We survey power lines and forest from eleven field stations, and our own workshop builds and repairs the fleet. We need a fixed-wing unmanned aircraft that carries our mapping camera, at 60 a year.

1. Camera: 86 x 86 x 68 mm body, with a lens 66 mm across and 58 mm long that looks straight down. A 1/4-20 foot sits in one side, 30 mm above the face that carries the lens. It weighs 1.8 kg with its mount and takes 12 V, 12 W. Nothing from the drive may foul its view.
2. Three hours in the air at 25 m/s.
3. Control link to 15 km.
4. Launch from our catapult: 2.5 m of rail, leaving at 20 m/s. We'll make the carriage head to suit the aircraft.
5. Landing on short grass, sinking at up to 1.5 m/s, without damage.
6. Gusts and pull-ups of 4 g at full mass.
7. If it loses commands or control power, or tumbles, the drive must stop by itself and the aircraft must come down gently enough to save the camera. Parts that give way then must be replaceable at the station.
8. No more than 18 kg at take-off, and no more than 3.6 m span.
9. It travels in a van: no piece over 1.5 m long. Two people put it together with hand tools in 20 minutes.
10. Outdoor use from -10 to 45 °C, with showers, dew and dust.

Our workshop covers machining, sheet metal, tube work, welding, woodwork, plastics printing and electronics assembly. Regular suppliers cover castings, mouldings, rubber, composites, finishing and aircraft fittings.

The designer's answer:

**What the rail, the air and the grass ask**

I start with mass. The budget is 12.5 kg dry and 14 kg with 1.5 kg of petrol. Printed skins, leads, paint and a full tank push my tally to about 16.0 kg, so I size for 16.0 kg, or 157 N.

The catapult gives 20²/(2 x 2.5) = 80 m/s², about 8 g. That is 1,280 N on the airframe and 144 N on the camera. At the rail's end a wing of 0.83 m² needs a lift coefficient of 157/(245 x 0.83) = 0.77, which a cambered section gives without flaps, as it stalls near 1.2.

Three hours settles the power source. With drag at a twelfth of the weight, cruise takes 13 N x 25 m/s = 325 W, or some 540 W at the shaft. Batteries for that would weigh about 9 kg. A 2.1 l petrol tank weighs 1.7 kg full, so I take a 32 cc two-stroke. It makes 2.3 kW at 8,500 rpm, and the propeller pulls 75 N standing.

Span is the other lever on endurance. At 3.2 m the induced drag is about 2.4 N; at 2.4 m it would be 4.2 N, a seventh more drag overall. I keep 3.2 m.

**Engine behind, camera in front**

A nose engine would blow oil over the window. I put it at the back of the pod, so the silencer sits 0.6 m behind the lens. The tail then has to pass round a 457 mm propeller. Two booms 872 mm apart leave 200 mm from blade tip to boom. Separate fins and a tailplane would need three moving surfaces. An inverted V needs two, and it ties the booms together at the apex.

At full deflection a tail half takes about 35 N. At 0.97 m from the socket's mouth that is 34 N·m, or 86 MPa in a carbon boom of 23.9 mm with a 1 mm wall.

Landing on the belly is out: the thrust line lies 97 mm above it and the blade is 228 mm long. Two sprung bows with runners lift the propeller 67 mm off the ground. They also give the carriage something to push, with small lugs to hold the aircraft down.

A bow leg is 5 mm of 7075, tapering from 49 to 34 mm wide. At 1.5 m/s, with the wing still carrying the weight, each of four legs takes 4.5 J. I estimate 12.6 N/mm per leg, so about 337 N and 27 mm. The lever from seat edge to runner is 191 mm, which gives 337 x 191/204 = 316 MPa. 6061 would stay bent.

A landing on one runner sets the width. Two legs then take 9 J each, which gives 476 N and 476 x 191/204 = 446 MPa. Legs 35 mm wide would reach about 530 MPa and take a set. The extra width costs some 0.2 kg and makes the landing force nearly a fifth higher. The belly cover begins 1.3 mm behind the front bow, so it still comes straight down.

**A wing that comes apart**

The centre wing is 980 mm wide and stays on the pod with four M5 screws. Each outer panel slides on with a bent 25 x 2 mm tube that sets the 2.8° dihedral. At 4 g the joint carries 200 N x 0.466 m = 93 N·m, or 121 MPa in a 6061 tube. The 28 mm carbon centre spar sees about 199 N·m at the pod, 268 MPa, and some of its plies lie at 45° for the tail's twist. I want that proof-loaded.

For the skins I weigh laminated sandwich against sintered PA12. Sandwich would save some 0.7 kg or more on the wing, whose 1.66 m² of skin weighs 1 kg/m² or more in nylon and some 0.6 kg/m² in sandwich. It would also need moulds for every hand and length, with ribs, hinge seats and servo bays bonded in afterwards. At 60 a year I print, and those features come with the skin. Lengths stay under 380 mm; only the hatch is longer, and it stands across the bed's diagonal. Closed spaces need a way out for powder, so ribs have windows and the control surfaces open at their ends.

Nylon grows where carbon doesn't. From the middle to a boom it gains 436 x 25 K x 0.00011 = 1.2 mm at 45 °C. No length of skin is therefore bonded to a spar at more than one station, and it slides on the rest, with 1.5 mm gaps beside the centre wing.

**Moving surfaces**

Flaps, ailerons and ruddervators each have one thin-wing servo, working through equal 24 mm arms. If the full 383 Pa of cruise pressure acts on an aileron, that is 16 N at 31 mm, or 0.5 N·m. The servo stalls at 1.2 N·m but holds only 0.4 N·m continuously, so full aileron at cruise is a brief affair. Hinges sit in the upper skin with the bevel below. The throttle servo rides on the engine plate, so engine shake doesn't work the butterfly.

**Petrol, heat and electronics apart**

Plywood frames divide the pod: batteries and parachute, camera and avionics, power board, tank, engine. The frame ahead of the tank is solid except for slots, screws and sealed lead holes. Laser-cut ply bonds well into printed seats. Aluminium blocks take the threads for wing and bows.

The engine hangs on three 20 mm nitrile mounts. Two snubbers stop it after 2.5 mm aft and hold it if a mount tears. Cylinder fins and silencer stand 10 mm clear of the cowl's mouth. A sheet baffle makes the propeller draw its air through the fins.

A 14.4 V, 8.4 Ah pack holds 121 Wh against 90 Wh for three hours at 30 W. Each side's three servos draw 4.5 A stalled on a 5 A rail. Wing leads run behind the spar and tail leads inside the booms, with a plug at each joint. The ignition has its own pack, fed through a hand switch and a relay that opens when control power goes.

**Coming down**

A spring-ejected parachute for 17 kg lies under the hatch. Its trigger has its own battery, and cuts the engine one second before firing. Magnets hold the hatch with 75 N against 30 N of suction, and the 250 N spring throws it off. The bridle pulls on a plate round the centre spar, 55 mm ahead of and behind its axis. My balance estimate lies within a few millimetres of that axis, so the aircraft should hang level. The bows then fold, and eight screws each let the station replace them. I take the canopy's opening shock as 10 g until it is measured.

**Putting it together**

Frames and blocks are bonded into the shells and the shells joined; then come skids, engine and cowl. The power board goes in from below, and a belly cover with four screws keeps it reachable. Tank, camera, parachute and batteries go in from above. In the field, booms, panels and tail halves take eight screws.

**Against the list**

1. Camera: fits, with 10.5 mm from lens to window; a 3 A converter gives its 12 V, and its window is ahead of the exhaust. At launch I estimate that the lens moves 5.6 mm of the 6 mm it has. To be tested, since 0.4 mm is little to spare; the avionics tray's cut-out round the lens must grow before release.
2. Three hours: to be tested. 1.55 kg of petrol allows 0.96 kg/kWh, with little reserve; if the engine burns more on the bench, the tank must grow.
3. 15 km: to be tested, with a 900 MHz modem and an aerial under the belly.
4. Catapult: speed and lift agree; the 8 g is to be tested.
5. Landing: a level one holds on paper if the seat's screws keep each bow clamped; to be tested. On one runner, two legs take it all and reach about 446 MPa, and 7075 yields near 500 MPa. Without lift the weight adds its work and they reach about 525 MPa, so this isn't shown. The legs must be wider, or the relief from the aircraft's roll be worked out. As the stiffness is estimated, they still need a trial drop on one runner.
6. 4 g: the joiner holds on paper, at 121 MPa against a yield of about 240 MPa; carbon spars, printed skins and bonds are to be proof-loaded.
7. Engine cut and parachute: provided for lost control power and tumbling; for lost commands the autopilot must still be set to stop its pulses. The sink rate, and the shock that the folding bows pass to the camera, are to be worked out; descent and opening shock to be tested.
8. Mass about 16.0 kg of 18 kg by estimate, to be weighed; span 3.2 m of 3.6 m, met.
9. Longest piece is an outer panel with its joiner, 1.31 m of 1.5 m: met. Twenty minutes: to be timed.
10. Weather: heat growth has its gaps, and the tank and engine bays drain; cold, rain and dust are to be tested.

The printed skins are the main trade-off: they cost mass, and the mass costs endurance.

design.py (build123d, millimetres) builds the pieces and their assembly, and ends with product, the parts list, where each made piece names the folder of its shop programs. Its other words: bodies: what moves as one, the first standing still; joins: how the copies of a body hold; joints: a tree, each at 0 in the pose drawn; loops: pins that close a linkage; cables: drawn only; order: each copy with the way it comes from, and how far; show: about six seconds of the product at work; yearly: how many are made in a year; spec: the ratings, loads, sizes and flows of such a product; drives: what moves each axis; tools: tool points with their payload; balances: it walks, flies, swims or balances. Part 1 of 5:

FILE: design.py
"""Fixed-wing camera aircraft: pod, high wing, pusher engine, twin booms, inverted-V tail, skids.

x runs along the left wing, y aft from the wing's leading edge, z up from the floor.
"""

import math
from bisect import bisect
from functools import cache
from itertools import accumulate, pairwise

from build123d import *


CUT = Mode.SUBTRACT
FAR = 600  # beyond any piece
BOND = 0.15  # glue line
EDGE_BREAK = 0.4

# Pod
NOSE_Y, POD_END, BELLY_Z, POD_WALL = -665, 470, 199, 1.5
NOSE_JOINT, MID_JOINT, COWL_JOINT, LIP = -300, 30, 343, 12  # laps, the first two bonded, the cowl's screwed
POD_ROWS = [  # y, half width, belly, widest line, top, fullness above and below, lean of the flanks, dome
    (NOSE_Y, 0, 296, 296, 296, 2, 2, 0, 0),
    (-630, 42, 260, 294, 338, 2, 2.3, 0, 0),
    (-582, 65, 241, 291, 364, 2, 2.5, 0, 0),
    (-555, 72, 234, 289, 373, 2, 2.6, 0, 13),
    (-520, 79, 227, 287, 381, 2.1, 2.6, 0, 21),
    (-440, 90, 216, 281, 391, 2.2, 2.6, 0, 26),
    (-350, 99, 206, 276, 393, 2.3, 2.6, 0, 24),
    (-260, 104, 201, 273, 390, 2.5, 2.6, 0, 13),
    (-180, 105, BELLY_Z, 272, 384, 2.9, 2.6, 2, 0),
    (-90, 105, BELLY_Z, 272, 376, 4.5, 2.6, 8, 0),
    (0, 105, BELLY_Z, 272, 367, 10, 2.6, 16, 0),
    (60, 105, BELLY_Z, 272, 364, 10, 2.6, 16, 0),
    (200, 100, BELLY_Z, 276, 360, 10, 2.8, 10, 0),
    (275, 96, BELLY_Z, 280, 359, 10, 3, 7, 0),
    (310, 95, BELLY_Z, 282, 360, 10, 3, 6, 0),
    (COWL_JOINT, 94, BELLY_Z, 284, 365, 10, 3, 5, 0),
    (410, 91, 212, 290, 365, 10, 3, 6, 0),
    (POD_END, 86, 235, 295, 360, 10, 3, 7, 0),
]
DOME_SHARE = 0.72  # of the pod's width
SEAM_W, SEAM_DEEP, DECK_RAMP = 1, 0.4, (20, 10)  # the line along the flanks; the deck's rise from the trailing edge
HATCH_RIM = [(-630, 353), (-573, 350), (-493, 346), (-380, 345), (-295, 350), (-236, 359), (-192, 372)]  # y, z
HATCH_GAP, HATCH_FLANGE, HATCH_TURN = 0.6, 2.2, 45  # it is printed across the bed's diagonal
HATCH_MOUTH = [(11, -585), (39, -555), (57, -494), (71, -380), (74, -300), (69, -235), (56, -200)]  # x, y
HATCH_NOTCH, LANYARD_AT = (42, -566), (-290, 401)  # a finger nail lifts the hatch; the lanyard's eye, y and z
MAGNETS, MAGNET_D, MAGNET_H, MAGNET_SINK, MAGNET_POST = [(47, -530), (72, -268)], 10, 3, 2.5, 19
CHANNEL_W, CHANNEL_DEEP, TAPE_W, TAPE_T, TAPE_Y = 14, 5, 22, 0.2, (-191.5, 204)  # the bridle's way along the back
COWL_MOUTH_X, COWL_MOUTH_Y, COWL_EXIT = 80, (337, 431), (112, 64)
BAFFLE_X, BAFFLE_Y, BAFFLE_Z, BAFFLE_T, BAFFLE_R = 77, (349, 427), (298, 363), 1.2, 1.2
BAFFLE_SCREW, BAFFLE_TAB, BAFFLE_TAB_SCREW, FIN_WINDOW, CRANK_WAY = (50, 305), (10, 16), (83.5, 322), (52, 21, 345.5), 46
CRANK_DROP = 6  # more room under the crankcase, which sinks on its mounts until the snubbers stop it
VENTS, VENT_SLOT, DRAIN_Y, DRAIN_D = [(22, 46), (22, 258)], (30, 5), 320, 4  # air sweeps the tank's bay; rain and petrol run out
COWL_DRAIN_Y = 431  # a second drain, at the lowest point of the chamber behind the cowl's wall
PROBE_D, PROBE_L, PROBE_BODY = 4, 20, (20, 26)  # the air-speed probe's mouth lies flush in the nose's tip
STATIC_AT, STATIC_HEAD, STATIC_STEM, PROBE_NIPPLE = (99.5, -330, 262), (7, 1.5), (3, 14), (5, 3, 7)  # a static port in each flank
COWL_SCREW_X, COWL_SCREW_Y, COWL_SCREW_Z = 93, 337, (264, 304)
FRAME_T, FIREWALL_T, TRAY_T, FRAME_TOP = 4, 6, 3, 349  # plywood
NOSE_FRAME_Y, GEAR_FRAME_Y, WING_FRAME_Y, FIREWALL_Y = -296, -84, 28, 273  # front faces
FIREWALL_CORNER = (86, 20)  # half width of its top, and the slope of its cut corners
NOSE_TRAY_Z, NOSE_TRAY_SCREWS = 249, [(33, -488), (47, -410), (47, -316)]
AVIONICS_Z, AVIONICS_X, AVIONICS_Y, AVIONICS_SCREWS = 262, 46, -212, [(30, -206)]
AVIONICS_TAB, BOARD_TAB, TAB_W, BOARD_TRAY_X = 21, 51, 18, 72  # the trays' tabs stand in the frames
SERVICE_Y, SERVICE_SEAT, SERVICE_GAP, SERVICE_SCREWS = (-71.5, 15), 219, 0.3, [(77, -60), (77, 0)]  # the opening under the power board, behind the front bow
LEAD_WINDOW, WING_LEAD_WAY, ENGINE_LEAD_WAY = (58, 242), (33, 226), (72, 238)  # in the gear frame and the wing frame
FLOOR_Z, FLOOR_X, FLOOR_Y, FLOOR_SCREWS = 215, 68, (56, 250), [(52, 62.5), (52, 243.5)]
FILLER_X, FILLER_Z, FILLER_Y, SWITCH_AT = -101, 278, (115, 140), (-104, -50, 284)  # in the right flank

# Wing: its flat underside is level, which sets the chord at 2 degrees
WING_Z, CHORD, SKIN, EDGE_T, RIB_T = 352, 308, 1, 1.4, 1.2
ROOT_SKIN, LOAD_RIB_T = 1.5, 3  # between the booms the wing carries the tail's moment
CENTRE_X, PANEL_X, DIHEDRAL, PANEL_GAP = 112, 490, 2.8, 0.4
PANEL_JOINTS = (0, 368, 736, 1112)  # along the outer panel
LAP, LAP_T, HEAT_GAP = 10, 1.1, 1.5  # each length lies on a lip of the last; the skin grows 1.2 from the middle to a boom at 45 C
WING_ROWS = [  # along the outer panel: leading edge, trailing edge, curl of the tip
    (0, 0, CHORD, 0), (120, 2, CHORD, 0), (240, 9, CHORD, 0), (370, 21, CHORD, 0), (510, 39, CHORD, 0),
    (630, 60, CHORD, 0), (740, 84, CHORD, 0), (820, 106, CHORD, 0), (890, 131, CHORD, 0), (960, 165, 311, 3),
    (1020, 204, 316, 9), (1060, 240, 322, 16), (1090, 279, 329, 23), (1105, 308, 334, 27), (PANEL_JOINTS[-1], 328, 338, 29),
]
HINGE_Y, HINGE_Z, HINGE_TOP = 246, 14, 15
AFT_SLOPE = (HINGE_TOP - EDGE_T) / (CHORD - HINGE_Y)
SPAR_Y, SPAR_Z, SPAR_D, JOINER_D, JOINER_WALL, JOINER_LEG, JOINER_R = 125, 16, 28, 25, 2, 200, 150
SPAR_SHORT, PANEL_SPAR_AT, PANEL_SPAR_L, SPAR_BOND = 5, 9, 500, 30
JOINER_PIN_D, JOINER_PIN_L, JOINER_PIN_AT = 3, 40, 5  # sets the plane of the bend
BRIDLE_T, BRIDLE_ARM, BRIDLE_EYE, BRIDLE_RING, BRIDLE_KEEL, BRIDLE_POCKET = 5, 55, 8, 18, 18, (20, 32)
SLIM_SPAR_D, SLIM_SPAR_L, TIP_SPAR = 12, 560, (376, 185, 10)  # the tip and the tail share a tube
WING_SCREW_X, WING_SCREWS = 68, [(40, 45), (265, 25)]  # y, length of the M5 screw
WING_SCREW_TIP, BUSH_D, BUSH_FLANGE, SCREW_PAD = 338.5, 10, (15, 4), (12.5, 34, 1.5)  # the pad's radius, tail and height
WING_BLOCK, WING_BLOCK_HOLE, WING_BLOCK_CROSS = (16, 16, 28), (12.5, 16), 22
TONGUE, TONGUE_AT, TONGUE_SCREW_X, TONGUE_SEAT = (76, 16, 6), (-34, 228, 6), -22, 3  # sets the panel's incidence and keeps it on
PLUG_D, PLUG_L, PLUG_NOSE, PANEL_PLUG, SLEEVE_D = 15, 14, (6, 8), (163, 14), 18
LEAD_Y, LEAD_Z = 151, 13  # the wing's leads run behind the spar

# Control surfaces; a hinge frame has x along the hinge line, y aft and z out of the upper skin
FLAP_X, FLAP_L, FLAP_HINGES = 251.5, 277, (-96.5, 96.5)
AILERON, AILERON_HINGES, AILERON_HORN = (215, 580, 890), (281, 553, 826), 330  # root, joint, tip
RUDDERVATOR, RUDDERVATOR_HINGES, RUDDERVATOR_HORN = (36, 280, 598), (83, 318, 552), 440
FLAP_RANGE, AILERON_RANGE, RUDDERVATOR_RANGE, THROTTLE_RANGE = (-35, 0), (-15, 20), (-25, 25), (0, 75)
HINGE_GAP, END_GAP, SURFACE_SKIN = 0.4, 1, 0.9
KNUCKLE_D, HINGE_W, LEAF_L, LEAF_T, HINGE_PIN_D = 6, 24, 17, 1.2, 2
WING_LEAVES, TAIL_LEAVES = (180, -25), (190, -16)  # fixed and moving leaf, about the hinge line
SPLICE_D, SPLICE_L, WING_SPLICE, TAIL_SPLICE = 3, 100, (20, -8.5), (21, -5)
SERVO_AT, ARM_L, ARM_T, BALL_X, BALL_D = (-69, -7.5), 24, 2, 5, 5.5  # arm and horn form a parallelogram
SERVO_X, SERVO_Y, SERVO_T, SERVO_LUG_X, SERVO_LUG_Y, SERVO_LUG_T = (-37, -5), (-7, 23), 10, -21, (-11.5, 27.5), 2
BAY_X, BAY_Y, COVER_LAP, COVER_T = (-45, 8), (-86, -36), 4, 0.5
LINK_L, LINK_THREAD = 18, 9

# Booms and tail
BOOM_X, BOOM_Z, BOOM_Y, BOOM_D, BOOM_WALL = 436, 357, (217, 337, 1248), (23.9, 20), 1  # front end, socket's mouth, rear end
SOCKET_D, SOCKET_BORE, FAIRING_D, FAIRING_BLEND = 27, 24, 30, 18
LINER_L, LINER_HEAD = 22, (23.6, 12)
FERRULE_D, FERRULE_L, FERRULE_STUB, FERRULE_BORE = 19.8, 70, 30, 15
GROOVE_W, LINER_GROOVE, FERRULE_GROOVE = 3.6, (20, -6), (17, 48)  # diameter and place; an M3 screw lies across each
LOCK_L, LOCK_PAD, BOOM_LOCK_SEAT, TAIL_LOCK_SEAT, TAIL_SWING = 20, 9, 14, 13, 25
APEX_Z, TAIL_Y, TAIL_CHORD, TAIL_THICK, TAIL_EDGE = 804, 1262, 180, 21.6, 1.2
TAIL_SLOPE = math.degrees(math.atan2(APEX_Z - BOOM_Z, BOOM_X))
TAIL_L = math.hypot(APEX_Z - BOOM_Z, BOOM_X)
TAIL_TOP, TAIL_JOINT, TAIL_HINGE, TAIL_SPAR = 12, 280, (130, 5), (16, 30)
TAIL_LEAD_Y = 108
FOOT_ROWS = [(12.2, 0), (13.2, 1), (13.2, 4), (12.4, 5), (12.4, 150), (11.5, 190), (8, 220), (1.5, 239)]  # radius, length
APEX_ROWS = [(1228, 1.5, 813, 816), (1232, 7, 808, 821), (1243, 13, 800, 827), (1264, 17, 788, 829), (1320, 17, 786, 827),
             (1400, 16, 787, 826), (1445, 15, 791, 824), (1472, 12, 800, 822), (1481, 8, 805, 819), (1484, 2, 810, 814)]  # y, half width, z, z
APEX_FACET = (1228, 813, 19)  # the flat on its nose: y, z and slope
APEX_PLATE_Y, APEX_PLATE_W, APEX_PLATE_T, APEX_PLATE_R, APEX_SEAT, APEX_SCREW, APEX_PLATE_END = (50, 90), 18, 2, 2, -11, 38, 48

# Skid gear
BOW_Y, BOW_TOP, BOW_T, BOW_W = (-97, 292), 198, 5, (49, 34)  # width at the top and at the foot
BOW_FLAT, BOW_KNEE, BOW_STRAIGHT, BOW_ARC = 24, (40, 20), 8, (260, 47)  # inside radius and angle of each bend
BOW_LUG, BOW_LUG_ANGLE = (6, 5), 10  # on the front edge, so far round the long arc
BOW_EDGE_BREAK = 0.3  # milled along both sides, and drawn sharp
BOW_SCREWS, BOW_BLOCK, BOW_PAD_Z = (14, 7), (44, 26, 13), 204
BOW_ARM, BOW_ARM_T, BOW_ARM_R, BOW_BOLT = [(22, 10.5), (46, 14), (46, 27), (28, 27), (18, 19)], 10, 5.5, (38, 20)  # x, z
RUNNER_D, RUNNER_WALL, RUNNER_Y, TOE_R, TOE_ANGLE, TOE_L = 15, 1.5, (-150, 410), 215, 46, 25
COLLAR_D, COLLAR_L, COLLAR_LUG, COLLAR_SCREWS, COLLAR_PIN_D = 20, 36, (37, 7.5), (18, 30), 3
SKID_Z = COLLAR_D / 2

# Engine: its origin is on the crank's axis, in the mounting face
THRUST_Z, ENGINE_Y, CYLINDER_Y, HEAD_Z, PORT_Z = 296, 346, 41, 85, 46
ENGINE_LUGS, ENGINE_LUG_T, SPACER_D, SPACER_L = (26, 30), 12, 10, 40
FIREWALL_PLATE_T, ENGINE_PLATE_T, MOUNT_D, MOUNT_L = 3, 4, 20, 20
MOUNTS, FIREWALL_BOLTS = [(0, 38), (-52, -48), (52, -48)], [(-44, 20), (44, 20), (-22, -62), (22, -62)]  # x, z
SNUBBERS, SNUBBER_D, SNUBBER_HEAD, SNUBBER_WAY, SNUBBER_GAP = [(-44, 38), (44, 38)], 8, (18, 2.5), 14, 2.5
THROTTLE_WAY, IGNITION_WAY, FILTER_AT, FILTER_D = (-70, 0), (76, -50), (-77, -30), 10  # through the firewall
SMALL_GROMMET, SAFETY_WASHER_T, LARGE_WASHER_T = (14, 9.5), 0.7, 1.2  # hole and bore; thicknesses
THROTTLE_X, THROTTLE_Z, THROTTLE_ROD = -53, 22, 80
SILENCER_X, SILENCER_Y, SILENCER_Z, STUB_AT, STUB_D, STUB_TOP = (37, 70), (7, 71), (18, 80), (51, 50), 18, 114
SILENCER_BOLT_Y, SILENCER_BOLT_SEAT = 17, 26
SPARK_AT, SPARK_ANGLE = (-14, 69), 20
GUARD_X, GUARD_Y, GUARD_W, GUARD_T, GUARD_R = -22, 31, 48, 1.5, 1.5
GUARD_RAMP, GUARD_FOOT, GUARD_SKIRT, GUARD_CHEEK, GUARD_SCREWS = (44, 22), 14, (28, 75), 7, (-13, 14)
PROP_Y, PROP_D, PROP_PITCH, PROP_HUB, PROP_ANGLE, SHAFT_D, PROP_WASHER = 485, 457, 203, (42, 22), -47, 10, (38, 4)
PROP_WASHER_BORE, PROP_THREAD_END = SHAFT_D + 0.2, 13

# Equipment
CAMERA_Y, CAMERA, LENS, CAMERA_FOOT_Z, FOOT_HOLE = -246, (86, 86, 68), (66, 58), 30, 6.8
CRADLE_Z, CRADLE_T, CRADLE_R, CRADLE_TAB, DAMPERS, DAMPER_D, DAMPER_L = 274, 2.5, 2.5, (30, 42), (50, 28), 15, 15
DAMPER_WEB_Z = 211  # the lower edge of the webs between the dampers' posts: water runs out under them
WINDOW_D, WINDOW_T, WINDOW_Z = 76, 2, 206
BATTERY, IGNITION_BATTERY, BATTERY_Y, BATTERY_STRAPS = (44, 145, 44), (44, 104, 12), -492, (-524, -460)
BATTERY_PLUG, IGNITION_PLUG, BATTERY_PLUG_AT = (5.2, 22, 10.2), (4, 22, 7), (38, -443)
PARACHUTE_D, PARACHUTE_L, PARACHUTE_Y, PARACHUTE_SCREW_R = 106, 138, -362, 36
TRIGGER, RECEIVER, TRIGGER_X = (13, 46, 34), (10, 40, 24), 62  # on edge, to the left and right of the canister
WHISKER_D, WHISKER_Y, WHISKER_RISE, WHISKER_L = 1.6, 12, 24, 40
TANK, TANK_Y, TANK_STRAPS, TANK_NIPPLES = (130, 168, 104), 153, (105, 175), [(-30, 62), (-30, -10), (-30, -30)]
STRAP_W, STRAP_T, TANK_STOP = 20, 1, (12, 20)
BOARD, BOARD_Y, BOARD_HOLES, BOARD_CORNER, STANDOFF_L = (140, 80, 1.6), -30, (66, 36), 3, 10
BOARD_PROPS = (-14, 28)  # x of a further screw in the rear and in the front edge, beside the plugs
SERVO_HEADER_Y = 35.5
HEADERS = {  # on the board, which hangs face down: x to the right, y aft
    "left wing": (-WING_LEAD_WAY[0], SERVO_HEADER_Y), "right wing": (WING_LEAD_WAY[0], SERVO_HEADER_Y), "throttle": (-2, SERVO_HEADER_Y),
    "signals": (0, -6), "battery": (18, -32), "autopilot": (-26, -14), "parachute": (-48, -35), "camera": (64, -10), "video": (64, -21),
    "ignition": (57, 12), "switch": (57, 20.5), "ignition battery": (56, 31)}
HEADER_H, LATCHED_HEADER_H, LATCHED_HEADERS = 9, 17, ("ignition", "switch", "ignition battery")  # from the board to the back of the plug
WING_CONNECTOR, WING_CONNECTOR_AT = (14, 44, 12), (16, 118)
AUTOPILOT, AUTOPILOT_Y = (84, 42, 18), -130
GNSS, GNSS_PLANE, GNSS_Y, GNSS_Z, GNSS_SHELF = (40, 14), (70, 0.6), -140, 349, (30, 2.5)
MODEM, MODEM_Y, VIDEO_SENDER, VIDEO_SENDER_Y = (30, 52, 12), -118, (30, 36, 10), -172
AERIAL_D, AERIAL_SEAT, AERIAL_FOOT, TELEMETRY_AERIAL, VIDEO_AERIAL = 10, (198.5, 201.5), 7, (-135, 46), (-185, 34)  # y and length
IGNITION, IGNITION_AT, IGNITION_SCREWS = (20, 36, 60), (76, 262), (15, 45)
INSERT_L = {3: 5, 4: 8}
CLEAR = {2: 2.4, 3: 3.4, 4: 4.5, 5: 5.5, 6: 6.6}  # clearance holes
SUNK_D = {4: 8.96, 5: 11.2}  # heads of ISO 10642


def cos(angle):
    return math.cos(math.radians(angle))


def sin(angle):
    return math.sin(math.radians(angle))


def both(points):
    """Each point and its twin across the middle."""
    return [(side * p[0], *p[1:]) for p in points for side in (1, -1)]


def symmetric(points):
    """A whole outline from the corners of its +x half."""
    return [*points, *[(-x, y) for x, y in reversed(points)]]


def corners(x, y):
    return both([(x, -y), (x, y)])


def about(middle, width):
    return middle - width / 2, middle + width / 2


def block(x, y, z, mode=Mode.ADD):
    """A box between two values on each axis."""
    add(Solid.make_box(x[1] - x[0], y[1] - y[0], z[1] - z[0], Plane((x[0], y[0], z[0]))), mode=mode)


def boss(d, start, way, length, mode=Mode.ADD):
    """A round boss, or with CUT a hole."""
    add(Solid.make_cylinder(d / 2, length, Plane(start, z_dir=way)), mode=mode)


def turned(profile, axis="Z"):
    """A solid of revolution from (radius, height) corners."""
    with BuildPart() as part:
        with BuildSketch(Plane.XZ if axis == "Z" else Plane.XY):
            Polygon(*[p[::-1] if axis == "X" else p for p in profile], align=None)
        revolve(axis=getattr(Axis, axis))
    return part.part


def tube(d, bore, length, lead=0):
    ends = [(d / 2 - lead, 0), (d / 2, lead), (d / 2, length - lead), (d / 2 - lead, length)] if lead else [(d / 2, 0), (d / 2, length)]
    return turned([(bore / 2, 0), *ends, (bore / 2, length)])


def mirrored(shape):
    with BuildPart() as part:
        add(shape)
        mirror(about=Plane.YZ, mode=Mode.REPLACE)
    return part.part


def smooth(xs, ys, x):
    """The value at x on a curve that passes through (xs, ys) and never overshoots them."""
    h = [b - a for a, b in pairwise(xs)]
    rate = [(b - a) / d for (a, b), d in zip(pairwise(ys), h)]
    inner = [3 * (g + d) / ((g + 2 * d) / p + (2 * g + d) / q) if p * q > 0 else 0 for (p, q), (g, d) in zip(pairwise(rate), pairwise(h))]
    slope = [rate[0], *inner, rate[-1]]
    k = min(max(bisect(xs, x) - 1, 0), len(h) - 1)
    t = (x - xs[k]) / h[k]
    return (1 + 2 * t) * (1 - t) ** 2 * ys[k] + t * (1 - t) ** 2 * h[k] * slope[k] + t * t * (3 - 2 * t) * ys[k + 1] + t * t * (t - 1) * h[k] * slope[k + 1]


def steps(a, b, step):
    count = max(round((b - a) / step), 3)
    return [a + (b - a) * k / count for k in range(count + 1)]


# ---------------------------------------------------------------- Pod

@cache
def pod_points(y):
    """The upper and the lower quarter of the pod's section, as (x, z) from the widest line to the middle."""
    along = [math.sqrt(row[0] - NOSE_Y) for row in POD_ROWS]
    half, belly, mid, top, above, below, lean, dome = (smooth(along, [row[i] for row in POD_ROWS], math.sqrt(y - NOSE_Y)) for i in range(1, 9))
    quarters = []
    for high, power, lean, dome, count in ((top - mid, above, lean, dome, 14), (belly - mid, below, 0, 0, 6)):
        fine = []
        for angle in steps(0, 90, 0.45):
            r = (cos(angle) ** power + sin(angle) ** power) ** (-1 / power)
            x = (half - lean * (r * sin(angle)) ** 2) * r * cos(angle)
            fine.append(Vector(x, mid + high * r * sin(angle) + dome * max(1 - (x / (DOME_SHARE * half)) ** 3, 0) ** 1.3))
        run = [0, *accumulate((b - a).length for a, b in pairwise(fine))]
        spots = [(min(bisect(run, s), len(run) - 1) - 1, s) for s in steps(0, run[-1], run[-1] / count)]
        quarters.append([fine[i] + (fine[i + 1] - fine[i]) * ((s - run[i]) / (run[i + 1] - run[i])) for i, s in spots])
    return quarters


def pod_section(y, depth=0, seam=False):
    """The pod's outline at y, so far under the skin, or with the seam's groove."""
    edges, widest = [], pod_points(y)[0][0]
    groove = seam * min(widest.X / 40, 1)  # it fades at the nose's tip
    for here, before, after, way in zip(pod_points(y), pod_points(y - 0.1), pod_points(y + 0.1), (1, -1)):
        normals = [Vector(1, 0), *(Vector(b.Y - a.Y, a.X - b.X).normalized() * way for a, b in zip(here, here[2:])), Vector(0, way)]
        inside = [p - n * depth * math.hypot(1, (b - a).dot(n) / 0.2) for p, n, a, b in zip(here, normals, before, after)]
        inside[0] += Vector(0, way * groove * SEAM_W / 2)
        points = [Vector(p.X, y, p.Y) for p in inside] + [Vector(-p.X, y, p.Y) for p in inside[-2::-1]]
        up = Vector(0, 0, way * (points[1] - points[0]).length)
        edges.append(Edge.make_spline(points, [up, -up], parameters=list(range(len(points))), scale=False))
        if seam:
            edges += [Edge.make_line(end, (side * (widest.X - groove * SEAM_DEEP), y, widest.Y)) for end, side in ((points[0], 1), (points[-1], -1))]
    return Wire(edges)


def pod_body(y0, y1, depth=0, seam=False):
    """The pod between two stations, so far under the skin; the sections lie closer at both ends and where the nose turns."""
    a, b = (math.sqrt((y - NOSE_Y) * (y - NOSE_Y + 150)) for y in (y0, y1))
    runs = [a + (b - a) * (t - 0.2 * sin(360 * t) / math.pi) for t in steps(0, 1, 9 / (b - a))]
    return Solid.make_loft([pod_section(NOSE_Y - 75 + math.hypot(75, s), depth, seam) for s in runs])


def pod_bore(at, depth, y0, y1):
    """A straight length of the section at one station: a lip, or the seat of a frame."""
    return Solid.extrude(Face(pod_section(at, depth)).moved(Pos(0, y0 - at, 0)), (0, y1 - y0, 0))


def pod_lip(at, depth, y0, y1, top):
    with BuildPart() as lip:
        add(pod_bore(at, depth, y0, y1))
        block((-FAR, FAR), (y0 - 1, y1 + 1), (top, FAR), CUT)
    return lip.part


def rim_z(y):
    return smooth(*zip(*HATCH_RIM), y)


def over_rim(lift):
    """All that lies over the hatch's rim and ahead of its rear edge."""
    front, rear = HATCH_RIM[0][0], HATCH_RIM[-1][0] - lift
    with BuildPart() as space:
        with BuildSketch(Plane.YZ):
            with BuildLine():
                rim = Spline(*[(y, rim_z(y) + lift) for y in steps(front, rear, 40)])
                Polyline(rim @ 1, (rear, FAR), (front, FAR), rim @ 0)
            make_face()
        extrude(amount=FAR / 4, both=True)
    return space.part


def hatch_mouth():
    with BuildPart() as mouth:
        with BuildSketch():
            with BuildLine():
                left = Spline(*HATCH_MOUTH)
                right = Spline(*[(-x, y) for x, y in HATCH_MOUTH])
                Line(left @ 0, right @ 0)
                Line(left @ 1, right @ 1)
            make_face()
            with Locations(*both(MAGNETS)):
                Circle(MAGNET_POST / 2 - 0.5, mode=CUT)
        extrude(amount=FAR)
    return mouth.part


def magnet_faces(magnets):
    """Where each pair of magnets meets."""
    return [(x, y, rim_z(y) - MAGNET_SINK) for x, y in both(magnets)]


def magnet_posts(magnets):
    for x, y, z in magnet_faces(magnets):
        boss(MAGNET_POST, (x, y, z - MAGNET_H - POD_WALL), (0, 0, 1), 12)


def magnet_cones(magnets, play, high, way, mode):
    """Cones of 60 degrees centre the hatch and hook nowhere, so that the parachute throws it straight off; a magnet lies in each"""
    r = MAGNET_D / 2 + 1.2 + play
    for x, y, z in magnet_faces(magnets):
        add(Solid.make_cone(r, r + high * sin(30) / cos(30), high, Plane((x, y, z))), mode=mode)
        boss(MAGNET_D + 2 * BOND, (x, y, z), (0, 0, way), MAGNET_H, CUT)


def back_z(y):
    """The height of the pod's back and the wing's upper skin, along the middle."""
    return pod_points(y)[0][-1].Y if y <= 0 else WING_Z + wing_top(0, y)


def back_strip(width, top, bottom, y):
    """A strip along the middle of the pod's back and on over the wing, between two depths under their skins."""
    with BuildPart() as strip:
        for depth, half, mode in ((top, width / 2, Mode.ADD), (bottom, width, CUT)):
            with BuildSketch(Plane.YZ):
                with BuildLine():
                    crest = Spline(*[(s, pod_points(s)[0][-1].Y - depth) for s in steps(-210, 30, 15)])
                    Polyline(crest @ 1, (30, WING_Z + 1), (-210, WING_Z + 1), crest @ 0)
                make_face()
            extrude(amount=half, both=True, mode=mode)
            add(straight_wing(-half, half, depth).moved(Pos(0, 0, WING_Z)), mode=mode)
        block((-width, width), (2 * bottom + 0.5, FAR), (WING_Z, WING_Z + wing_shape(0)[4] + 0.5), CUT)
        block((-FAR, FAR), y, (WING_Z + 8, FAR), Mode.INTERSECT)
    return strip.part


CHANNEL_Y = (HATCH_MOUTH[-1][1], SPAR_Y + BRIDLE_ARM)


def channel_walls():
    add(back_strip(CHANNEL_W + 2 * RIB_T, -1, CHANNEL_DEEP + RIB_T, CHANNEL_Y))


def channel():
    """The bridle lies here under a flush tape, and tears out as the canopy opens."""
    add(back_strip(CHANNEL_W, -1, CHANNEL_DEEP, CHANNEL_Y), mode=CUT)
    add(back_strip(TAPE_W + 0.6, -1, TAPE_T + 0.1, (CHANNEL_Y[0], TAPE_Y[1] + 0.5)), mode=CUT)


def saddle():
    """The room that the wing takes in the pod's back, and the way down into it."""
    nose = wing_shape(0)[4]
    with BuildPart() as space:
        add(Solid.extrude(Face(wing_section(0, -0.3, FAR / 4)), (-FAR / 2, 0, 0)).moved(Pos(0, 0, WING_Z)))
        block(about(0, FAR / 2), (-0.7, CHORD + 0.5), (WING_Z + nose - 0.5, FAR))
        block(about(0, FAR / 2), (HINGE_Y - 10, CHORD + 0.5), (WING_Z - 0.3, FAR))
    return space.part


def deck_ramp(lift=0):
    with Locations(Pos(0, CHORD, WING_Z + EDGE_T + lift) * Rot(math.degrees(math.atan2(*DECK_RAMP[::-1])), 0, 0)):
        block((-FAR, FAR), (0, 2 * DECK_RAMP[0]), (0, 40), CUT)


def saddle_flange():
    block((-FAR, FAR), (-3, CHORD + 3), (FRAME_TOP + BOND, FAR))


def tray_posts(screws, z):
    for x, y in both(screws):
        boss(12, (x, y, z), (0, 0, -1), z - BELLY_Z)


def insert_holes(points, z, d=3):
    for x, y in points:
        boss(d + 1, (x, y, z), (0, 0, -1), INSERT_L[d] + 3, CUT)


def bow_pad(y):
    """A flat seat in the belly for a bow block and the frame beside it."""
    block(about(0, BOW_BLOCK[0] + 22), about(y, BOW_BLOCK[1] + 14), (BOW_TOP + 0.3, BOW_PAD_Z))
    block(about(0, BOW_BLOCK[0] + 2 * BOND), about(y, BOW_BLOCK[1] + 2 * BOND), (0, BOW_PAD_Z + 1), CUT)


def service_ledges(z):
    """Along both sides of the opening in the belly."""
    for side in (1, -1):
        block(sorted((side * (BOARD[0] / 2 + 2), side * FAR)), grown(SERVICE_Y, 2.5), z)


NOSE_FRAME_TOP = rim_z(NOSE_JOINT) - HATCH_FLANGE - 0.4
LIP_OUT, LIP_IN, SHOULDER = POD_WALL + BOND, 2 * POD_WALL + BOND, 1.2  # depths under the skin
GEAR_SEAT, FIREWALL_SEAT = POD_WALL + 1.8, POD_WALL + 0.3
NOSE_TIP = (0, NOSE_Y, POD_ROWS[0][3])
DAMPER_POINTS = [(x, CAMERA_Y + y) for x, y in corners(*DAMPERS)]


@cache
def make_nose_shell():
    with BuildPart() as inside:
        add(over_rim(-HATCH_FLANGE))
        add(hatch_mouth(), mode=CUT)
        tray_posts(NOSE_TRAY_SCREWS, NOSE_TRAY_Z)
        magnet_posts(MAGNETS[:1])
        boss(PROBE_D + 6, NOSE_TIP, (0, 1, 0), PROBE_L)
        for x, y, z in both([STATIC_AT]):
            boss(STATIC_HEAD[0] + 4, (x, y, z), (-x, 0, 0), 5.5)
    with BuildPart() as room:
        add(pod_body(NOSE_Y + 5, NOSE_JOINT - 6, POD_WALL))
        add(pod_bore(NOSE_JOINT, LIP_IN + SHOULDER, NOSE_JOINT - 7, NOSE_FRAME_Y))
        add(pod_bore(NOSE_JOINT, LIP_IN, NOSE_FRAME_Y, NOSE_JOINT + LIP + 1))
        add(inside.part, mode=CUT)
    with BuildPart() as shell:
        add(pod_body(NOSE_Y + 0.15, NOSE_JOINT, seam=True))
        add(pod_lip(NOSE_JOINT, LIP_OUT, NOSE_JOINT - 1, NOSE_JOINT + LIP, NOSE_FRAME_TOP))
        add(room.part, mode=CUT)
        add(over_rim(0), mode=CUT)
        insert_holes(both(NOSE_TRAY_SCREWS), NOSE_TRAY_Z)
        magnet_cones(MAGNETS[:1], 0.2, 8, -1, CUT)
        boss(PROBE_D + 2 * BOND, NOSE_TIP, (0, 1, 0), PROBE_L + 1, CUT)
        for side in (1, -1):
            seat = (side * (STATIC_AT[0] - STATIC_HEAD[1]), *STATIC_AT[1:])
            boss(STATIC_HEAD[0] + 2 * BOND, seat, (side, 0, 0), 5, CUT)
            boss(STATIC_STEM[0] + 2 * BOND, seat, (-side, 0, 0), 6, CUT)
    return shell.part


@cache
def make_mid_shell():
    seat_z, aerials_y = CRADLE_Z - DAMPER_L, (TELEMETRY_AERIAL[0], VIDEO_AERIAL[0])
    with BuildPart() as inside:
        add(over_rim(-HATCH_FLANGE))
        add(hatch_mouth(), mode=CUT)
        saddle_flange()
        channel_walls()
        magnet_posts(MAGNETS[1:])
        for x, y in DAMPER_POINTS:  # a post for each damper, with a web to the flank
            boss(11, (x, y, seat_z), (0, 0, -1), seat_z - BELLY_Z)
            block(sorted((x, 3 * x)), about(y, POD_WALL), (BELLY_Z, seat_z - 3))
        for x in (DAMPERS[0], -DAMPERS[0]):  # a web between the posts of each side holds the camera at launch and landing
            block(about(x, POD_WALL), about(CAMERA_Y, 2 * DAMPERS[1]), (DAMPER_WEB_Z, seat_z - 3))
        boss(WINDOW_D + 6, (0, CAMERA_Y, BELLY_Z), (0, 0, 1), WINDOW_Z + WINDOW_T - BELLY_Z)
        tray_posts(AVIONICS_SCREWS, AVIONICS_Z)
        block((-FAR, FAR), about(GNSS_Y, GNSS_SHELF[0]), (GNSS_Z - GNSS_SHELF[1], GNSS_Z))
        service_ledges((SERVICE_SEAT - 3, SERVICE_SEAT + 2.5))
        for x, y in both(SERVICE_SCREWS):
            boss(9, (x, y, SERVICE_SEAT), (0, 0, 1), INSERT_L[3] + 4)
        boss(18, (SWITCH_AT[0] + 2, *SWITCH_AT[1:]), (-1, 0, 0), 4)
    with BuildPart() as room:
        add(pod_body(NOSE_JOINT - 1, GEAR_FRAME_Y - 3, POD_WALL))
        add(pod_bore(GEAR_FRAME_Y, GEAR_SEAT + SHOULDER, GEAR_FRAME_Y - 4, GEAR_FRAME_Y))
        add(pod_bore(GEAR_FRAME_Y, GEAR_SEAT, GEAR_FRAME_Y, GEAR_FRAME_Y + FRAME_T + 2))
        add(pod_body(GEAR_FRAME_Y + FRAME_T + 1, MID_JOINT + 1, POD_WALL))
        add(inside.part, mode=CUT)
    with BuildPart() as shell:
        add(pod_body(NOSE_JOINT, MID_JOINT, seam=True))
        add(room.part, mode=CUT)
        add(over_rim(0), mode=CUT)
        add(saddle(), mode=CUT)
        channel()
        bow_pad(BOW_Y[0])
        insert_holes(DAMPER_POINTS, seat_z, 4)
        insert_holes(both(AVIONICS_SCREWS), AVIONICS_Z)
        boss(WINDOW_D - 8, (0, CAMERA_Y, 0), (0, 0, 1), WINDOW_Z + 1, CUT)
        boss(WINDOW_D + 1, (0, CAMERA_Y, WINDOW_Z), (0, 0, 1), WINDOW_T + 1, CUT)
        magnet_cones(MAGNETS[1:], 0.2, 8, -1, CUT)
        block((-FAR, FAR), SERVICE_Y, (0, SERVICE_SEAT), CUT)
        for x, y in both(SERVICE_SCREWS):
            boss(4, (x, y, SERVICE_SEAT), (0, 0, 1), INSERT_L[3] + 2.5, CUT)
        for y in aerials_y:
            boss(AERIAL_D + 6, (0, y, AERIAL_SEAT[0]), (0, 0, 1), AERIAL_SEAT[1] - AERIAL_SEAT[0])
            boss(6.4, (0, y, AERIAL_SEAT[0]), (0, 0, 1), 5, CUT)
        boss(14, SWITCH_AT, (-1, 0, 0), 5, CUT)
        boss(6.4, SWITCH_AT, (1, 0, 0), 5, CUT)
    return shell.part


@cache
def make_service_cover():
    """The belly under the power board: its plugs, fuse and screws are reached straight from below"""
    y0, y1 = grown(SERVICE_Y, -SERVICE_GAP)
    with BuildPart() as ledges:
        service_ledges((0, SERVICE_SEAT + 1))
    with BuildPart() as cover:
        add(pod_body(y0, y1))
        add(pod_body(y0 - 1, y1 + 1, POD_WALL).cut(ledges.part), mode=CUT)
        block((-FAR, FAR), (y0 - 1, y1 + 1), (SERVICE_SEAT, FAR), CUT)
        for x, y in both(SERVICE_SCREWS):
            boss(CLEAR[3], (x, y, SERVICE_SEAT), (0, 0, -1), 10, CUT)
            boss(6.4, (x, y, SERVICE_SEAT - 3), (0, 0, -1), 10, CUT)
    return cover.part


def cowl_mouth():
    """Head and silencer stand through the deck, 10 clear of the plastic."""
    with BuildSketch(Plane.XY.offset(FRAME_TOP - 1)) as mouth:
        with Locations((0, sum(COWL_MOUTH_Y) / 2)):
            RectangleRounded(2 * COWL_MOUTH_X, COWL_MOUTH_Y[1] - COWL_MOUTH_Y[0], 5)
    return mouth.sketch


def firewall_corners(depth):
    """x and z of the pod. Its shoulders fall in at the firewall, whose top corners are cut back so that the skin keeps its thickness."""
    x, slope = FIREWALL_CORNER
    with BuildSketch() as wedges:
        for side, edge in ((1, Align.MIN), (-1, Align.MAX)):
            with Locations(Pos(side * (x - depth), FRAME_TOP) * Rot(0, 0, side * slope)):
                Rectangle(20, 40, align=(edge, Align.CENTER))
    return wedges.sketch


@cache
def make_rear_shell():
    seat_end = WING_FRAME_Y + FRAME_T
    panel = grown(FILLER_Y, 11)
    with BuildPart() as inside:
        saddle_flange()
        tray_posts(FLOOR_SCREWS, FLOOR_Z)
        block((-FAR, FILLER_X + 2), grown(panel, 2), about(FILLER_Z, 24))
        block((-FAR, FAR), (FIREWALL_Y - 1, FIREWALL_Y + FIREWALL_T), (0, BOW_PAD_Z))  # a sill under the firewall
        for depth, y0, y1 in ((SHOULDER, FIREWALL_Y - 4, FIREWALL_Y), (0, FIREWALL_Y, COWL_JOINT - LIP - 1)):
            with BuildSketch(Plane.XZ.offset(-y1)):
                add(firewall_corners(depth))
            extrude(amount=y1 - y0)
    with BuildPart() as deck_room:
        add(pod_body(CHORD + 3, COWL_JOINT + 1, POD_WALL))
        block((-FAR, FAR), (0, FAR), (0, FRAME_TOP + BOND), CUT)
        deck_ramp(-POD_WALL - 0.2)
    with BuildPart() as room:
        add(pod_bore(MID_JOINT, LIP_IN, MID_JOINT - LIP - 1, seat_end))
        add(pod_bore(MID_JOINT, LIP_IN + SHOULDER, seat_end, seat_end + 4))
        add(pod_body(seat_end + 3, FIREWALL_Y - 3, POD_WALL))
        add(pod_bore(COWL_JOINT, FIREWALL_SEAT + SHOULDER, FIREWALL_Y - 4, FIREWALL_Y))
        add(pod_lip(COWL_JOINT, FIREWALL_SEAT, FIREWALL_Y, COWL_JOINT + 1, FRAME_TOP + BOND))
        add(inside.part, mode=CUT)
    with BuildPart() as shell:
        add(pod_body(MID_JOINT, COWL_JOINT, seam=True))
        add(pod_lip(MID_JOINT, LIP_OUT, MID_JOINT - LIP, MID_JOINT + 1, FRAME_TOP))
        add(room.part, mode=CUT)
        add(deck_room.part, mode=CUT)
        add(saddle(), mode=CUT)
        deck_ramp()
        extrude(cowl_mouth(), amount=40, mode=CUT)
        bow_pad(BOW_Y[1])
        with BuildSketch(Plane.XY.offset(FRAME_TOP - 1)):  # the way in to the tank, and the wing's four seats
            with Locations((0, (seat_end + FIREWALL_Y) / 2)):
                RectangleRounded(2 * WING_SCREW_X - 22, FIREWALL_Y - seat_end - 5, 4)
                RectangleRounded(2 * FLOOR_X + 8, FLOOR_Y[1] - FLOOR_Y[0] + 6, 4)
            with Locations(*both([(WING_SCREW_X, y) for y, _ in WING_SCREWS])):
                Circle(BUSH_D / 2 + 0.5)
        extrude(amount=20, mode=CUT)
        insert_holes(both(FLOOR_SCREWS), FLOOR_Z)
        with BuildSketch(Plane.XY.offset(BELLY_Z - 1)):
            with Locations(*both(VENTS)):
                SlotOverall(*VENT_SLOT)
            with Locations((0, DRAIN_Y)):
                Circle(DRAIN_D / 2)
        extrude(amount=8, mode=CUT)
        block((-FAR, FILLER_X), panel, about(FILLER_Z, 20), CUT)
        for y in FILLER_Y:
            boss(8 + 2 * BOND, (FILLER_X - 1, y, FILLER_Z), (1, 0, 0), 5, CUT)
        for z in COWL_SCREW_Z:
            boss(CLEAR[3], (-FAR, COWL_SCREW_Y, z), (1, 0, 0), 2 * FAR, CUT)
            for side in (1, -1):
                boss(6.4, (side * COWL_SCREW_X, COWL_SCREW_Y, z), (side, 0, 0), 5, CUT)
    return shell.part


COWL_INSERT_X = COWL_SCREW_X - 1.8
BAFFLE_POINTS = [*both([(BAFFLE_SCREW[0], BAFFLE_Y[1], BAFFLE_SCREW[1])]), (BAFFLE_TAB_SCREW[0], BAFFLE_Y[0], BAFFLE_TAB_SCREW[1])]


@cache
def make_cowl():
    lip_out, wall = FIREWALL_SEAT + 0.25, (BAFFLE_Y[1], BAFFLE_Y[1] + POD_WALL)
    with BuildPart() as inside:
        block((-FAR, FAR), wall, (0, BAFFLE_SCREW[1] + 7))  # with the baffle, this wall shuts the cowl behind the cylinder
        block((-FAR, 5 - BAFFLE_X), wall, (0, FAR))
        with BuildSketch(Plane.XZ.offset(-wall[1])):
            with Locations((0, THRUST_Z - CRANK_DROP / 2)):
                SlotCenterToCenter(CRANK_DROP, CRANK_WAY, rotation=90)
        extrude(amount=POD_WALL, mode=CUT)
        for point in BAFFLE_POINTS:
            boss(9, point, (0, 1, 0), INSERT_L[3] + 5)
        block((BAFFLE_TAB_SCREW[0], FAR), (BAFFLE_Y[0], BAFFLE_Y[0] + INSERT_L[3] + 5), about(BAFFLE_TAB_SCREW[1], 6))
        for x, z in both([(COWL_INSERT_X - 8, z) for z in COWL_SCREW_Z]):
            boss(9, (x, COWL_SCREW_Y, z), (x, 0, 0), 20)
    with BuildPart() as room:
        add(pod_bore(COWL_JOINT, lip_out + POD_WALL, COWL_JOINT - LIP - 1, COWL_JOINT + 5))
        add(pod_body(COWL_JOINT + 4, POD_END - 3, POD_WALL))
        add(inside.part, mode=CUT)
    with BuildPart() as cowl:
        add(pod_body(COWL_JOINT + 0.2, POD_END))
        chamfer(cowl.faces().sort_by(Axis.Y)[-1].edges(), 1.5)
        add(pod_lip(COWL_JOINT, lip_out, COWL_JOINT - LIP, COWL_JOINT + 1, FRAME_TOP - 4))
        add(room.part, mode=CUT)
        extrude(cowl_mouth(), amount=40, mode=CUT)
        with BuildSketch(Plane.XZ.offset(-POD_END - 1)):  # the propeller draws the cooling air out here
            with Locations((0, THRUST_Z)):
                RectangleRounded(*COWL_EXIT, 24)
        extrude(amount=6, mode=CUT)
        boss(DRAIN_D, (0, COWL_DRAIN_Y, BELLY_Z), (0, 0, 1), THRUST_Z - BELLY_Z, CUT)
        for point in BAFFLE_POINTS:
            boss(4, point, (0, 1, 0), INSERT_L[3] + 3.5, CUT)
        for x, z in both([(COWL_INSERT_X, z) for z in COWL_SCREW_Z]):
            boss(4, (x, COWL_SCREW_Y, z), (-x, 0, 0), 9, CUT)
            boss(6, (x, COWL_SCREW_Y, z), (x, 0, 0), 3, CUT)
    return cowl.part


BAFFLE_BEND = BAFFLE_R + BAFFLE_T
BAFFLE_SIDE = BAFFLE_Y[1] - BAFFLE_Y[0] - BAFFLE_BEND - BAFFLE_R  # between its two bends


def baffle_wall():
    """x and z of the pod."""
    with BuildSketch() as wall:
        with Locations((-BAFFLE_X, BAFFLE_Z[0])):
            Rectangle(2 * BAFFLE_X - BAFFLE_BEND, BAFFLE_Z[1] - BAFFLE_Z[0], align=Align.MIN)
        fillet(wall.vertices().group_by(Axis.X)[0], 4)
        with Locations((0, FIN_WINDOW[2])):
            RectangleRounded(*FIN_WINDOW[:2], 3, mode=CUT)
        with Locations((0, THRUST_Z)):
            Circle(CRANK_WAY / 2, mode=CUT)
        with Locations(*both([BAFFLE_SCREW])):
            Circle(CLEAR[3] / 2, mode=CUT)
    return wall.sketch


@cache
def make_baffle():
    """Its window draws the cooling air through the fins. Its side stands between silencer and cowl, with air flowing on both faces"""
    with BuildPart() as baffle:
        extrude(baffle_wall(), amount=BAFFLE_T)
        with Locations((BAFFLE_X - BAFFLE_BEND, sum(BAFFLE_Z) / 2, 0)):
            add(flange(BAFFLE_Z[1] - BAFFLE_Z[0], 90, BAFFLE_SIDE, BAFFLE_T, BAFFLE_R))
        with Locations(Pos(BAFFLE_X, BAFFLE_TAB_SCREW[1], BAFFLE_BEND + BAFFLE_SIDE) * Rot(0, -90, 0)):
            add(flange(BAFFLE_TAB[1], -90, BAFFLE_TAB[0], BAFFLE_T, BAFFLE_R))
        boss(CLEAR[3], (*BAFFLE_TAB_SCREW, BAFFLE_SIDE), (0, 0, 1), 10, CUT)
    return baffle.part


HATCH_BED = Rot(0, 0, HATCH_TURN) * Pos(0, 400, -WING_Z)

@cache
def make_hatch():
    """Four pairs of magnets hold it with 75 N against 30 N of suction; the parachute's spring pushes with 250 N."""
    front, rear = HATCH_RIM[0][0] + 10, HATCH_RIM[-1][0]
    with BuildPart() as hollow:
        add(over_rim(HATCH_GAP + HATCH_FLANGE))
        add(hatch_mouth())
        block(about(0, 3), about(LANYARD_AT[0], 12), (LANYARD_AT[1] - 6, FAR), CUT)  # tied to the canopy's crown, the hatch draws it out
        boss(4, (-2, *LANYARD_AT), (1, 0, 0), 4)
    with BuildPart() as room:
        add(pod_body(front + 15, rear + 4, POD_WALL))
        add(hollow.part, mode=Mode.INTERSECT)
    with BuildPart() as hatch:
        add(pod_body(front, rear + 6))
        add(room.part, mode=CUT)
        add(over_rim(HATCH_GAP), mode=Mode.INTERSECT)
        magnet_cones(MAGNETS, 0, 5, 1, Mode.ADD)
        block(about(0, CHANNEL_W), (HATCH_MOUTH[-1][1] - 1, rear), (0, back_z(rear) - POD_WALL - 0.1), CUT)  # open below, for the bridle
        for x, y in both([HATCH_NOTCH]):
            block(sorted((x, 2 * x)), about(y, 10), (0, rim_z(y) + 1.8), CUT)
    with BuildPart() as on_bed:
        with Locations(HATCH_BED):
            add(hatch.part)
    return on_bed.part


@cache
def make_bridle_tape():
    return back_strip(TAPE_W, 0.05, 0.05 + TAPE_T, TAPE_Y)


def frame_outline(at, depth, bottom, top):
    """A frame's blank, as x and z of the pod."""
    with BuildSketch() as blank:
        add(Plane.XZ.offset(-at).to_local_coords(Face(pod_section(at, depth + BOND))))
        with Locations((0, (bottom + top) / 2)):
            Rectangle(FAR, top - bottom, mode=Mode.INTERSECT)
    return blank.sketch


def tab_slots(*tabs):
    with BuildSketch() as slots:
        with Locations(*both([(x, AVIONICS_Z + TRAY_T / 2) for x in tabs])):
            Rectangle(TAB_W + 2 * BOND, TRAY_T + 2 * BOND)
    return slots.sketch


BLOCK_SCREWS = both([(WING_SCREW_X, FRAME_TOP - WING_BLOCK_CROSS)])
BOW_BOLTS = both([(BOW_BOLT[0], BOW_TOP + BOW_BOLT[1])])
IGNITION_POINTS = [(IGNITION_AT[0], IGNITION_AT[1] + z) for z in IGNITION_SCREWS]


@cache
def make_nose_frame():
    with BuildPart() as frame:
        with BuildSketch():
            add(frame_outline(NOSE_JOINT, LIP_IN, 0, NOSE_FRAME_TOP))
            with Locations((0, 322)):
                RectangleRounded(140, 200, 45, mode=CUT)
            with Locations(*both([(84, 280)])):
                SlotOverall(44, 10, rotation=90, mode=CUT)
        extrude(amount=FRAME_T, dir=(0, 0, 1))
    return frame.part


@cache
def make_gear_frame():
    with BuildPart() as frame:
        with BuildSketch():
            add(frame_outline(GEAR_FRAME_Y, GEAR_SEAT, BOW_PAD_Z + BOND, FRAME_TOP))
            add(tab_slots(AVIONICS_TAB, BOARD_TAB), mode=CUT)
            with Locations((0, 306)):
                RectangleRounded(136, 58, 20, mode=CUT)
            with Locations(*both([LEAD_WINDOW])):
                SlotOverall(34, 18, mode=CUT)
            with Locations(*both([(BOARD[0] / 2 + 21.5, SERVICE_SEAT - 10.5)])):  # it slides in past the service cover's ledges
                RectangleRounded(40, 40, 1, mode=CUT)
            with Locations(*BOW_BOLTS):
                Circle(CLEAR[5] / 2, mode=CUT)
        extrude(amount=FRAME_T, dir=(0, 0, 1))
    return frame.part


@cache
def make_wing_frame():
    """It shuts the tank's bay off from board and batteries."""
    with BuildPart() as frame:
        with BuildSketch():
            add(frame_outline(MID_JOINT, LIP_IN, 0, FRAME_TOP))
            add(tab_slots(BOARD_TAB), mode=CUT)
            for points, d in ((BLOCK_SCREWS, CLEAR[4]), (both([WING_LEAD_WAY, ENGINE_LEAD_WAY]), SMALL_GROMMET[0])):
                with Locations(*points):
                    Circle(d / 2, mode=CUT)
        extrude(amount=FRAME_T, dir=(0, 0, 1))
    return frame.part


@cache
def make_firewall():
    with BuildPart() as wall:
        with BuildSketch():
            add(frame_outline(COWL_JOINT, FIREWALL_SEAT, BOW_PAD_Z + BOND, FRAME_TOP))
            add(firewall_corners(BOND), mode=CUT)
            for points, d in ((BLOCK_SCREWS + IGNITION_POINTS, CLEAR[4]), (BOW_BOLTS, CLEAR[5])):
                with Locations(*points):
                    Circle(d / 2, mode=CUT)
            for points, d in ((FIREWALL_BOLTS, CLEAR[5]), (MOUNTS + SNUBBERS, 13), ([THROTTLE_WAY, FILTER_AT, IGNITION_WAY], SMALL_GROMMET[0])):
                with Locations(*[(x, THRUST_Z + z) for x, z in points]):
                    Circle(d / 2, mode=CUT)
        extrude(amount=FIREWALL_T, dir=(0, 0, 1))
    return wall.part


PARACHUTE_SCREWS = [(PARACHUTE_SCREW_R * cos(a), PARACHUTE_SCREW_R * sin(a)) for a in (90, 210, 330)]


@cache
def make_nose_tray():
    with BuildPart() as tray:
        with BuildSketch() as plan:
            Polygon(*symmetric([(31, -558), (34, -516), (57, -435), (69, -390), (69, -309)]), align=None)
            fillet(plan.vertices(), 6)
            with Locations(*both(NOSE_TRAY_SCREWS)):
                Circle(CLEAR[3] / 2, mode=CUT)
            with Locations(*both([(BATTERY[0] / 2 + 1.2, y) for y in BATTERY_STRAPS])):
                SlotOverall(STRAP_W + 4, 3, rotation=90, mode=CUT)
            with Locations((0, BATTERY_Y)):
                SlotOverall(100, 20, rotation=90, mode=CUT)
            with Locations((0, PARACHUTE_Y)):
                Circle(24, mode=CUT)
                with Locations(*PARACHUTE_SCREWS):
                    Circle(CLEAR[4] / 2, mode=CUT)
        extrude(amount=TRAY_T)
    return tray.part


BOARD_SCREWS = [*corners(*BOARD_HOLES), *zip(BOARD_PROPS, (BOARD_HOLES[1], -BOARD_HOLES[1]))]
BOARD_POINTS = [(-x, BOARD_Y + y) for x, y in BOARD_SCREWS]


@cache
def make_avionics_tray():
    """Two tabs and two screws: it comes out through the hatch."""
    with BuildPart() as tray:
        with BuildSketch() as plan:
            Polygon(*symmetric([(37, AVIONICS_Y), (AVIONICS_X, AUTOPILOT_Y - 26), (AVIONICS_X, GEAR_FRAME_Y - BOND)]), align=None)
            fillet(plan.vertices(), 4)
            with Locations(*both([(AVIONICS_TAB, GEAR_FRAME_Y - 1)])):
                Rectangle(TAB_W, FRAME_T + 1, align=(Align.CENTER, Align.MIN))
            chamfer(plan.vertices().group_by(Axis.Y)[-1], 1)
            with Locations((0, CAMERA_Y)):
                Circle(LENS[0] / 2 + 6, mode=CUT)
            with Locations(*both(AVIONICS_SCREWS)):
                Circle(CLEAR[3] / 2, mode=CUT)
        extrude(amount=TRAY_T)
    return tray.part


@cache
def make_board_tray():
    """Bonded between gear frame and wing frame."""
    span = WING_FRAME_Y - GEAR_FRAME_Y - FRAME_T
    with BuildPart() as tray:
        with BuildSketch() as plan:
            with Locations((0, WING_FRAME_Y - span / 2)):
                Rectangle(2 * BOARD_TRAY_X, span - 2 * BOND)
                with Locations((BOARD_TAB, 0), (-BOARD_TAB, 0)):
                    Rectangle(TAB_W, span + 2 * FRAME_T)
            with Locations((0, BOARD_Y)):
                RectangleRounded(2 * BOARD_HOLES[0] - 16, 2 * BOARD_HOLES[1] - 14, 10, mode=CUT)
            ends = plan.vertices().group_by(Axis.Y)
            chamfer(ends[0] + ends[-1], 1)
            with Locations(*BOARD_POINTS):
                Circle(CLEAR[3] / 2, mode=CUT)
        extrude(amount=TRAY_T)
    return tray.part


@cache
def make_tank_floor():
    with BuildPart() as floor:
        with BuildSketch():
            with Locations((0, sum(FLOOR_Y) / 2)):
                RectangleRounded(2 * FLOOR_X, FLOOR_Y[1] - FLOOR_Y[0], 5)
                with GridLocations(54, 54, 2, 3):
                    Circle(20, mode=CUT)
            with Locations(*both(FLOOR_SCREWS)):
                Circle(CLEAR[3] / 2, mode=CUT)
            with Locations(*both([(TANK[0] / 2 + 3 - 0.2, y) for y in TANK_STRAPS])):  # notches for the straps
                Rectangle(6, STRAP_W + 2, mode=CUT)
        extrude(amount=TRAY_T)
    return floor.part


@cache
def make_wing_block():
    with BuildPart() as part:
        Box(*WING_BLOCK, align=(Align.CENTER, Align.CENTER, Align.MAX))
        boss(5, (0, 0, 0), (0, 0, -1), WING_BLOCK_HOLE[0], CUT)
        boss(4.2, (0, 0, 0), (0, 0, -1), WING_BLOCK_HOLE[1], CUT)
        boss(4, (0, -WING_BLOCK[1] / 2, -WING_BLOCK_CROSS), (0, 1, 0), WING_BLOCK[1], CUT)
    return part.part


def bow_arms():
    """x and z of a bow block's face on its frame."""
    with BuildSketch() as arms:
        Polygon(*symmetric([(BOW_BLOCK[0] / 2, 0), *BOW_ARM]), align=None)
        fillet(arms.vertices().filter_by(lambda v: v.Y in (BOW_ARM[0][1], BOW_ARM[-1][1])), BOW_ARM_R)
        fillet(arms.vertices().filter_by(lambda v: abs(v.X) == BOW_ARM[1][0]), 3)
    return arms.sketch


@cache
def make_bow_block():
    """Its foot stands through the belly on the bow, and its arms are bolted to the frame at +y."""
    face = BOW_BLOCK[1] / 2
    with BuildPart() as part:
        Box(*BOW_BLOCK, align=(Align.CENTER, Align.CENTER, Align.MIN))
        with BuildSketch(Plane.XZ.offset(-face)):
            add(bow_arms())
        extrude(amount=BOW_ARM_T)
        with Locations(*corners(*BOW_SCREWS)):
            Hole(5 / 2)
        for x, z in both([BOW_BOLT]):
            boss(5, (x, face, z), (0, -1, 0), BOW_ARM_T, CUT)
    return part.part


# ---------------------------------------------------------------- Wing

def wing_shape(s):
    """At s along the outer panel: leading edge, trailing edge, curl, thickness, height of the nose, crest, start of the straight run."""
    front, rear, curl = (smooth([row[0] for row in WING_ROWS], [row[i] for row in WING_ROWS], max(s, 0)) for i in (1, 2, 3))
    chord = rear - front
    return front, rear, curl, 0.118 * chord + 1.2, 0.036 * chord + 0.6, front + 0.31 * chord, rear - min(CHORD - HINGE_Y, 0.351 * chord)


def wing_top(s, y):
    """The height of the upper skin over the underside."""
    front, rear, _, thick, nose, crest, knee = wing_shape(s)
    if y < crest:
        return nose + (thick - nose) * math.sqrt(1 - ((crest - y) / (crest - front)) ** 2)
    t = min((y - crest) / (knee - crest), 1)
    return thick + (EDGE_T + AFT_SLOPE * (rear - max(y, knee)) - thick) * (3 * t * t - 2 * t ** 3) - AFT_SLOPE * (knee - crest) * (t ** 3 - t * t)


def wing_section(s, depth=0, x=None):
    """The cambered section, 12 % thick, so far under the skin."""
    front, rear, curl, thick, nose, crest, knee = wing_shape(s)
    tip, flat = front + 2 * depth, front + 0.2 * (rear - front)
    end = rear - (2 * depth + 1 - EDGE_T) / AFT_SLOPE if depth > 0 else rear
    line = [(flat - (flat - tip) * cos(a), nose - (nose - depth) * sin(a)) for a in (90, 66, 46, 29, 14)]
    line += [(crest - (crest - tip) * cos(a), nose + (thick - depth - nose) * sin(a)) for a in (0, 9, 21, 36, 53, 71, 90)]
    line += [(y, wing_top(s, y) - depth) for y in steps(crest, knee, (knee - crest) / 5)[1:]]
    points = [Vector(s if x is None else x, y, z + curl) for y, z in [*line, (end, EDGE_T + AFT_SLOPE * (rear - end) - depth), (end, depth)]]
    nose_points, (upper, lower) = points[:-2], points[-2:]
    ways = [Vector(0, -1, 0) * (points[1] - points[0]).length * 1.05, Vector(0, 1, -AFT_SLOPE) * (knee - crest) / 5]
    curve = Edge.make_spline(nose_points, ways, parameters=list(range(len(nose_points))), scale=False)
    return Wire([curve, *(Edge.make_line(a, b) for a, b in pairwise([nose_points[-1], upper, lower, points[0]]))])


def straight_wing(x0, x1, depth=0):
    return Solid.extrude(Face(wing_section(0, depth, x0)), (x1 - x0, 0, 0))


def tapered_wing(s0, s1, depth=0):
    stations = steps(s0, s1, 45) if s1 < PANEL_JOINTS[2] + 2 * LAP else [s1 - (s1 - s0) * t * (0.3 + 0.7 * t) for t in steps(0, 1, 1 / 28)][::-1]
    return Solid.make_loft([wing_section(s, depth) for s in stations])


MAIN_SPAR, OUTER_SPAR, JOINER_WAY = (SPAR_Y, SPAR_Z, SPAR_D), (*TIP_SPAR[1:], SLIM_SPAR_D), (SPAR_Y, SPAR_Z, JOINER_D + 0.5)


def rib_sketch(x, s, spars):
    """A rib with a row of windows between its spars."""
    front, _, curl, *_ = wing_shape(s)
    stops = [front + 12, *(v for y, _, d in spars for v in about(y, d + 8)), HINGE_Y - 12]
    with BuildSketch(Plane.YZ.offset(x)) as rib:
        Rectangle(2 * FAR, FAR / 4)
        for a, b in zip(stops[::2], stops[1::2]):
            count = max(math.ceil((b - a) / 55), 1)
            for y0, y1 in pairwise(a + (b + 4 - a) * k / count for k in range(count + 1)):
                high = min(wing_top(s, y0 + 5), wing_top(s, y1 - 8), y1 - y0 + 3) - 9
                if high > 4:
                    with Locations(((y0 + y1 - 4) / 2, curl + 5.5 + high / 2)):
                        SlotOverall(y1 - y0 - 4, high, mode=CUT)
    return rib.sketch


def wing_ribs(stations, spars, tapered=True):
    """Ribs, each with a collar round each spar."""
    for x in stations:
        extrude(rib_sketch(x, x * tapered, spars), amount=RIB_T / 2, both=True)
        for y, _, d in spars:
            block(about(x, 6), about(y, d + 4), (-10, 60))


def load_ribs(stations):
    """Solid, but for a slot for the leads and a way out for the powder."""
    for x in stations:
        with BuildSketch(Plane.YZ.offset(x)) as rib:
            Rectangle(2 * FAR, FAR / 4)
            with Locations((LEAD_Y + 5, LEAD_Z)):
                SlotOverall(24, 11, mode=CUT)
            with Locations((SPAR_Y / 2, SPAR_Z)):
                Circle(5, mode=CUT)
        extrude(rib.sketch, amount=LOAD_RIB_T / 2, both=True)
        spar_collar(about(x, 10))


def spar_collar(x):
    block(x, about(SPAR_Y, SPAR_D + 4), (-10, 60))
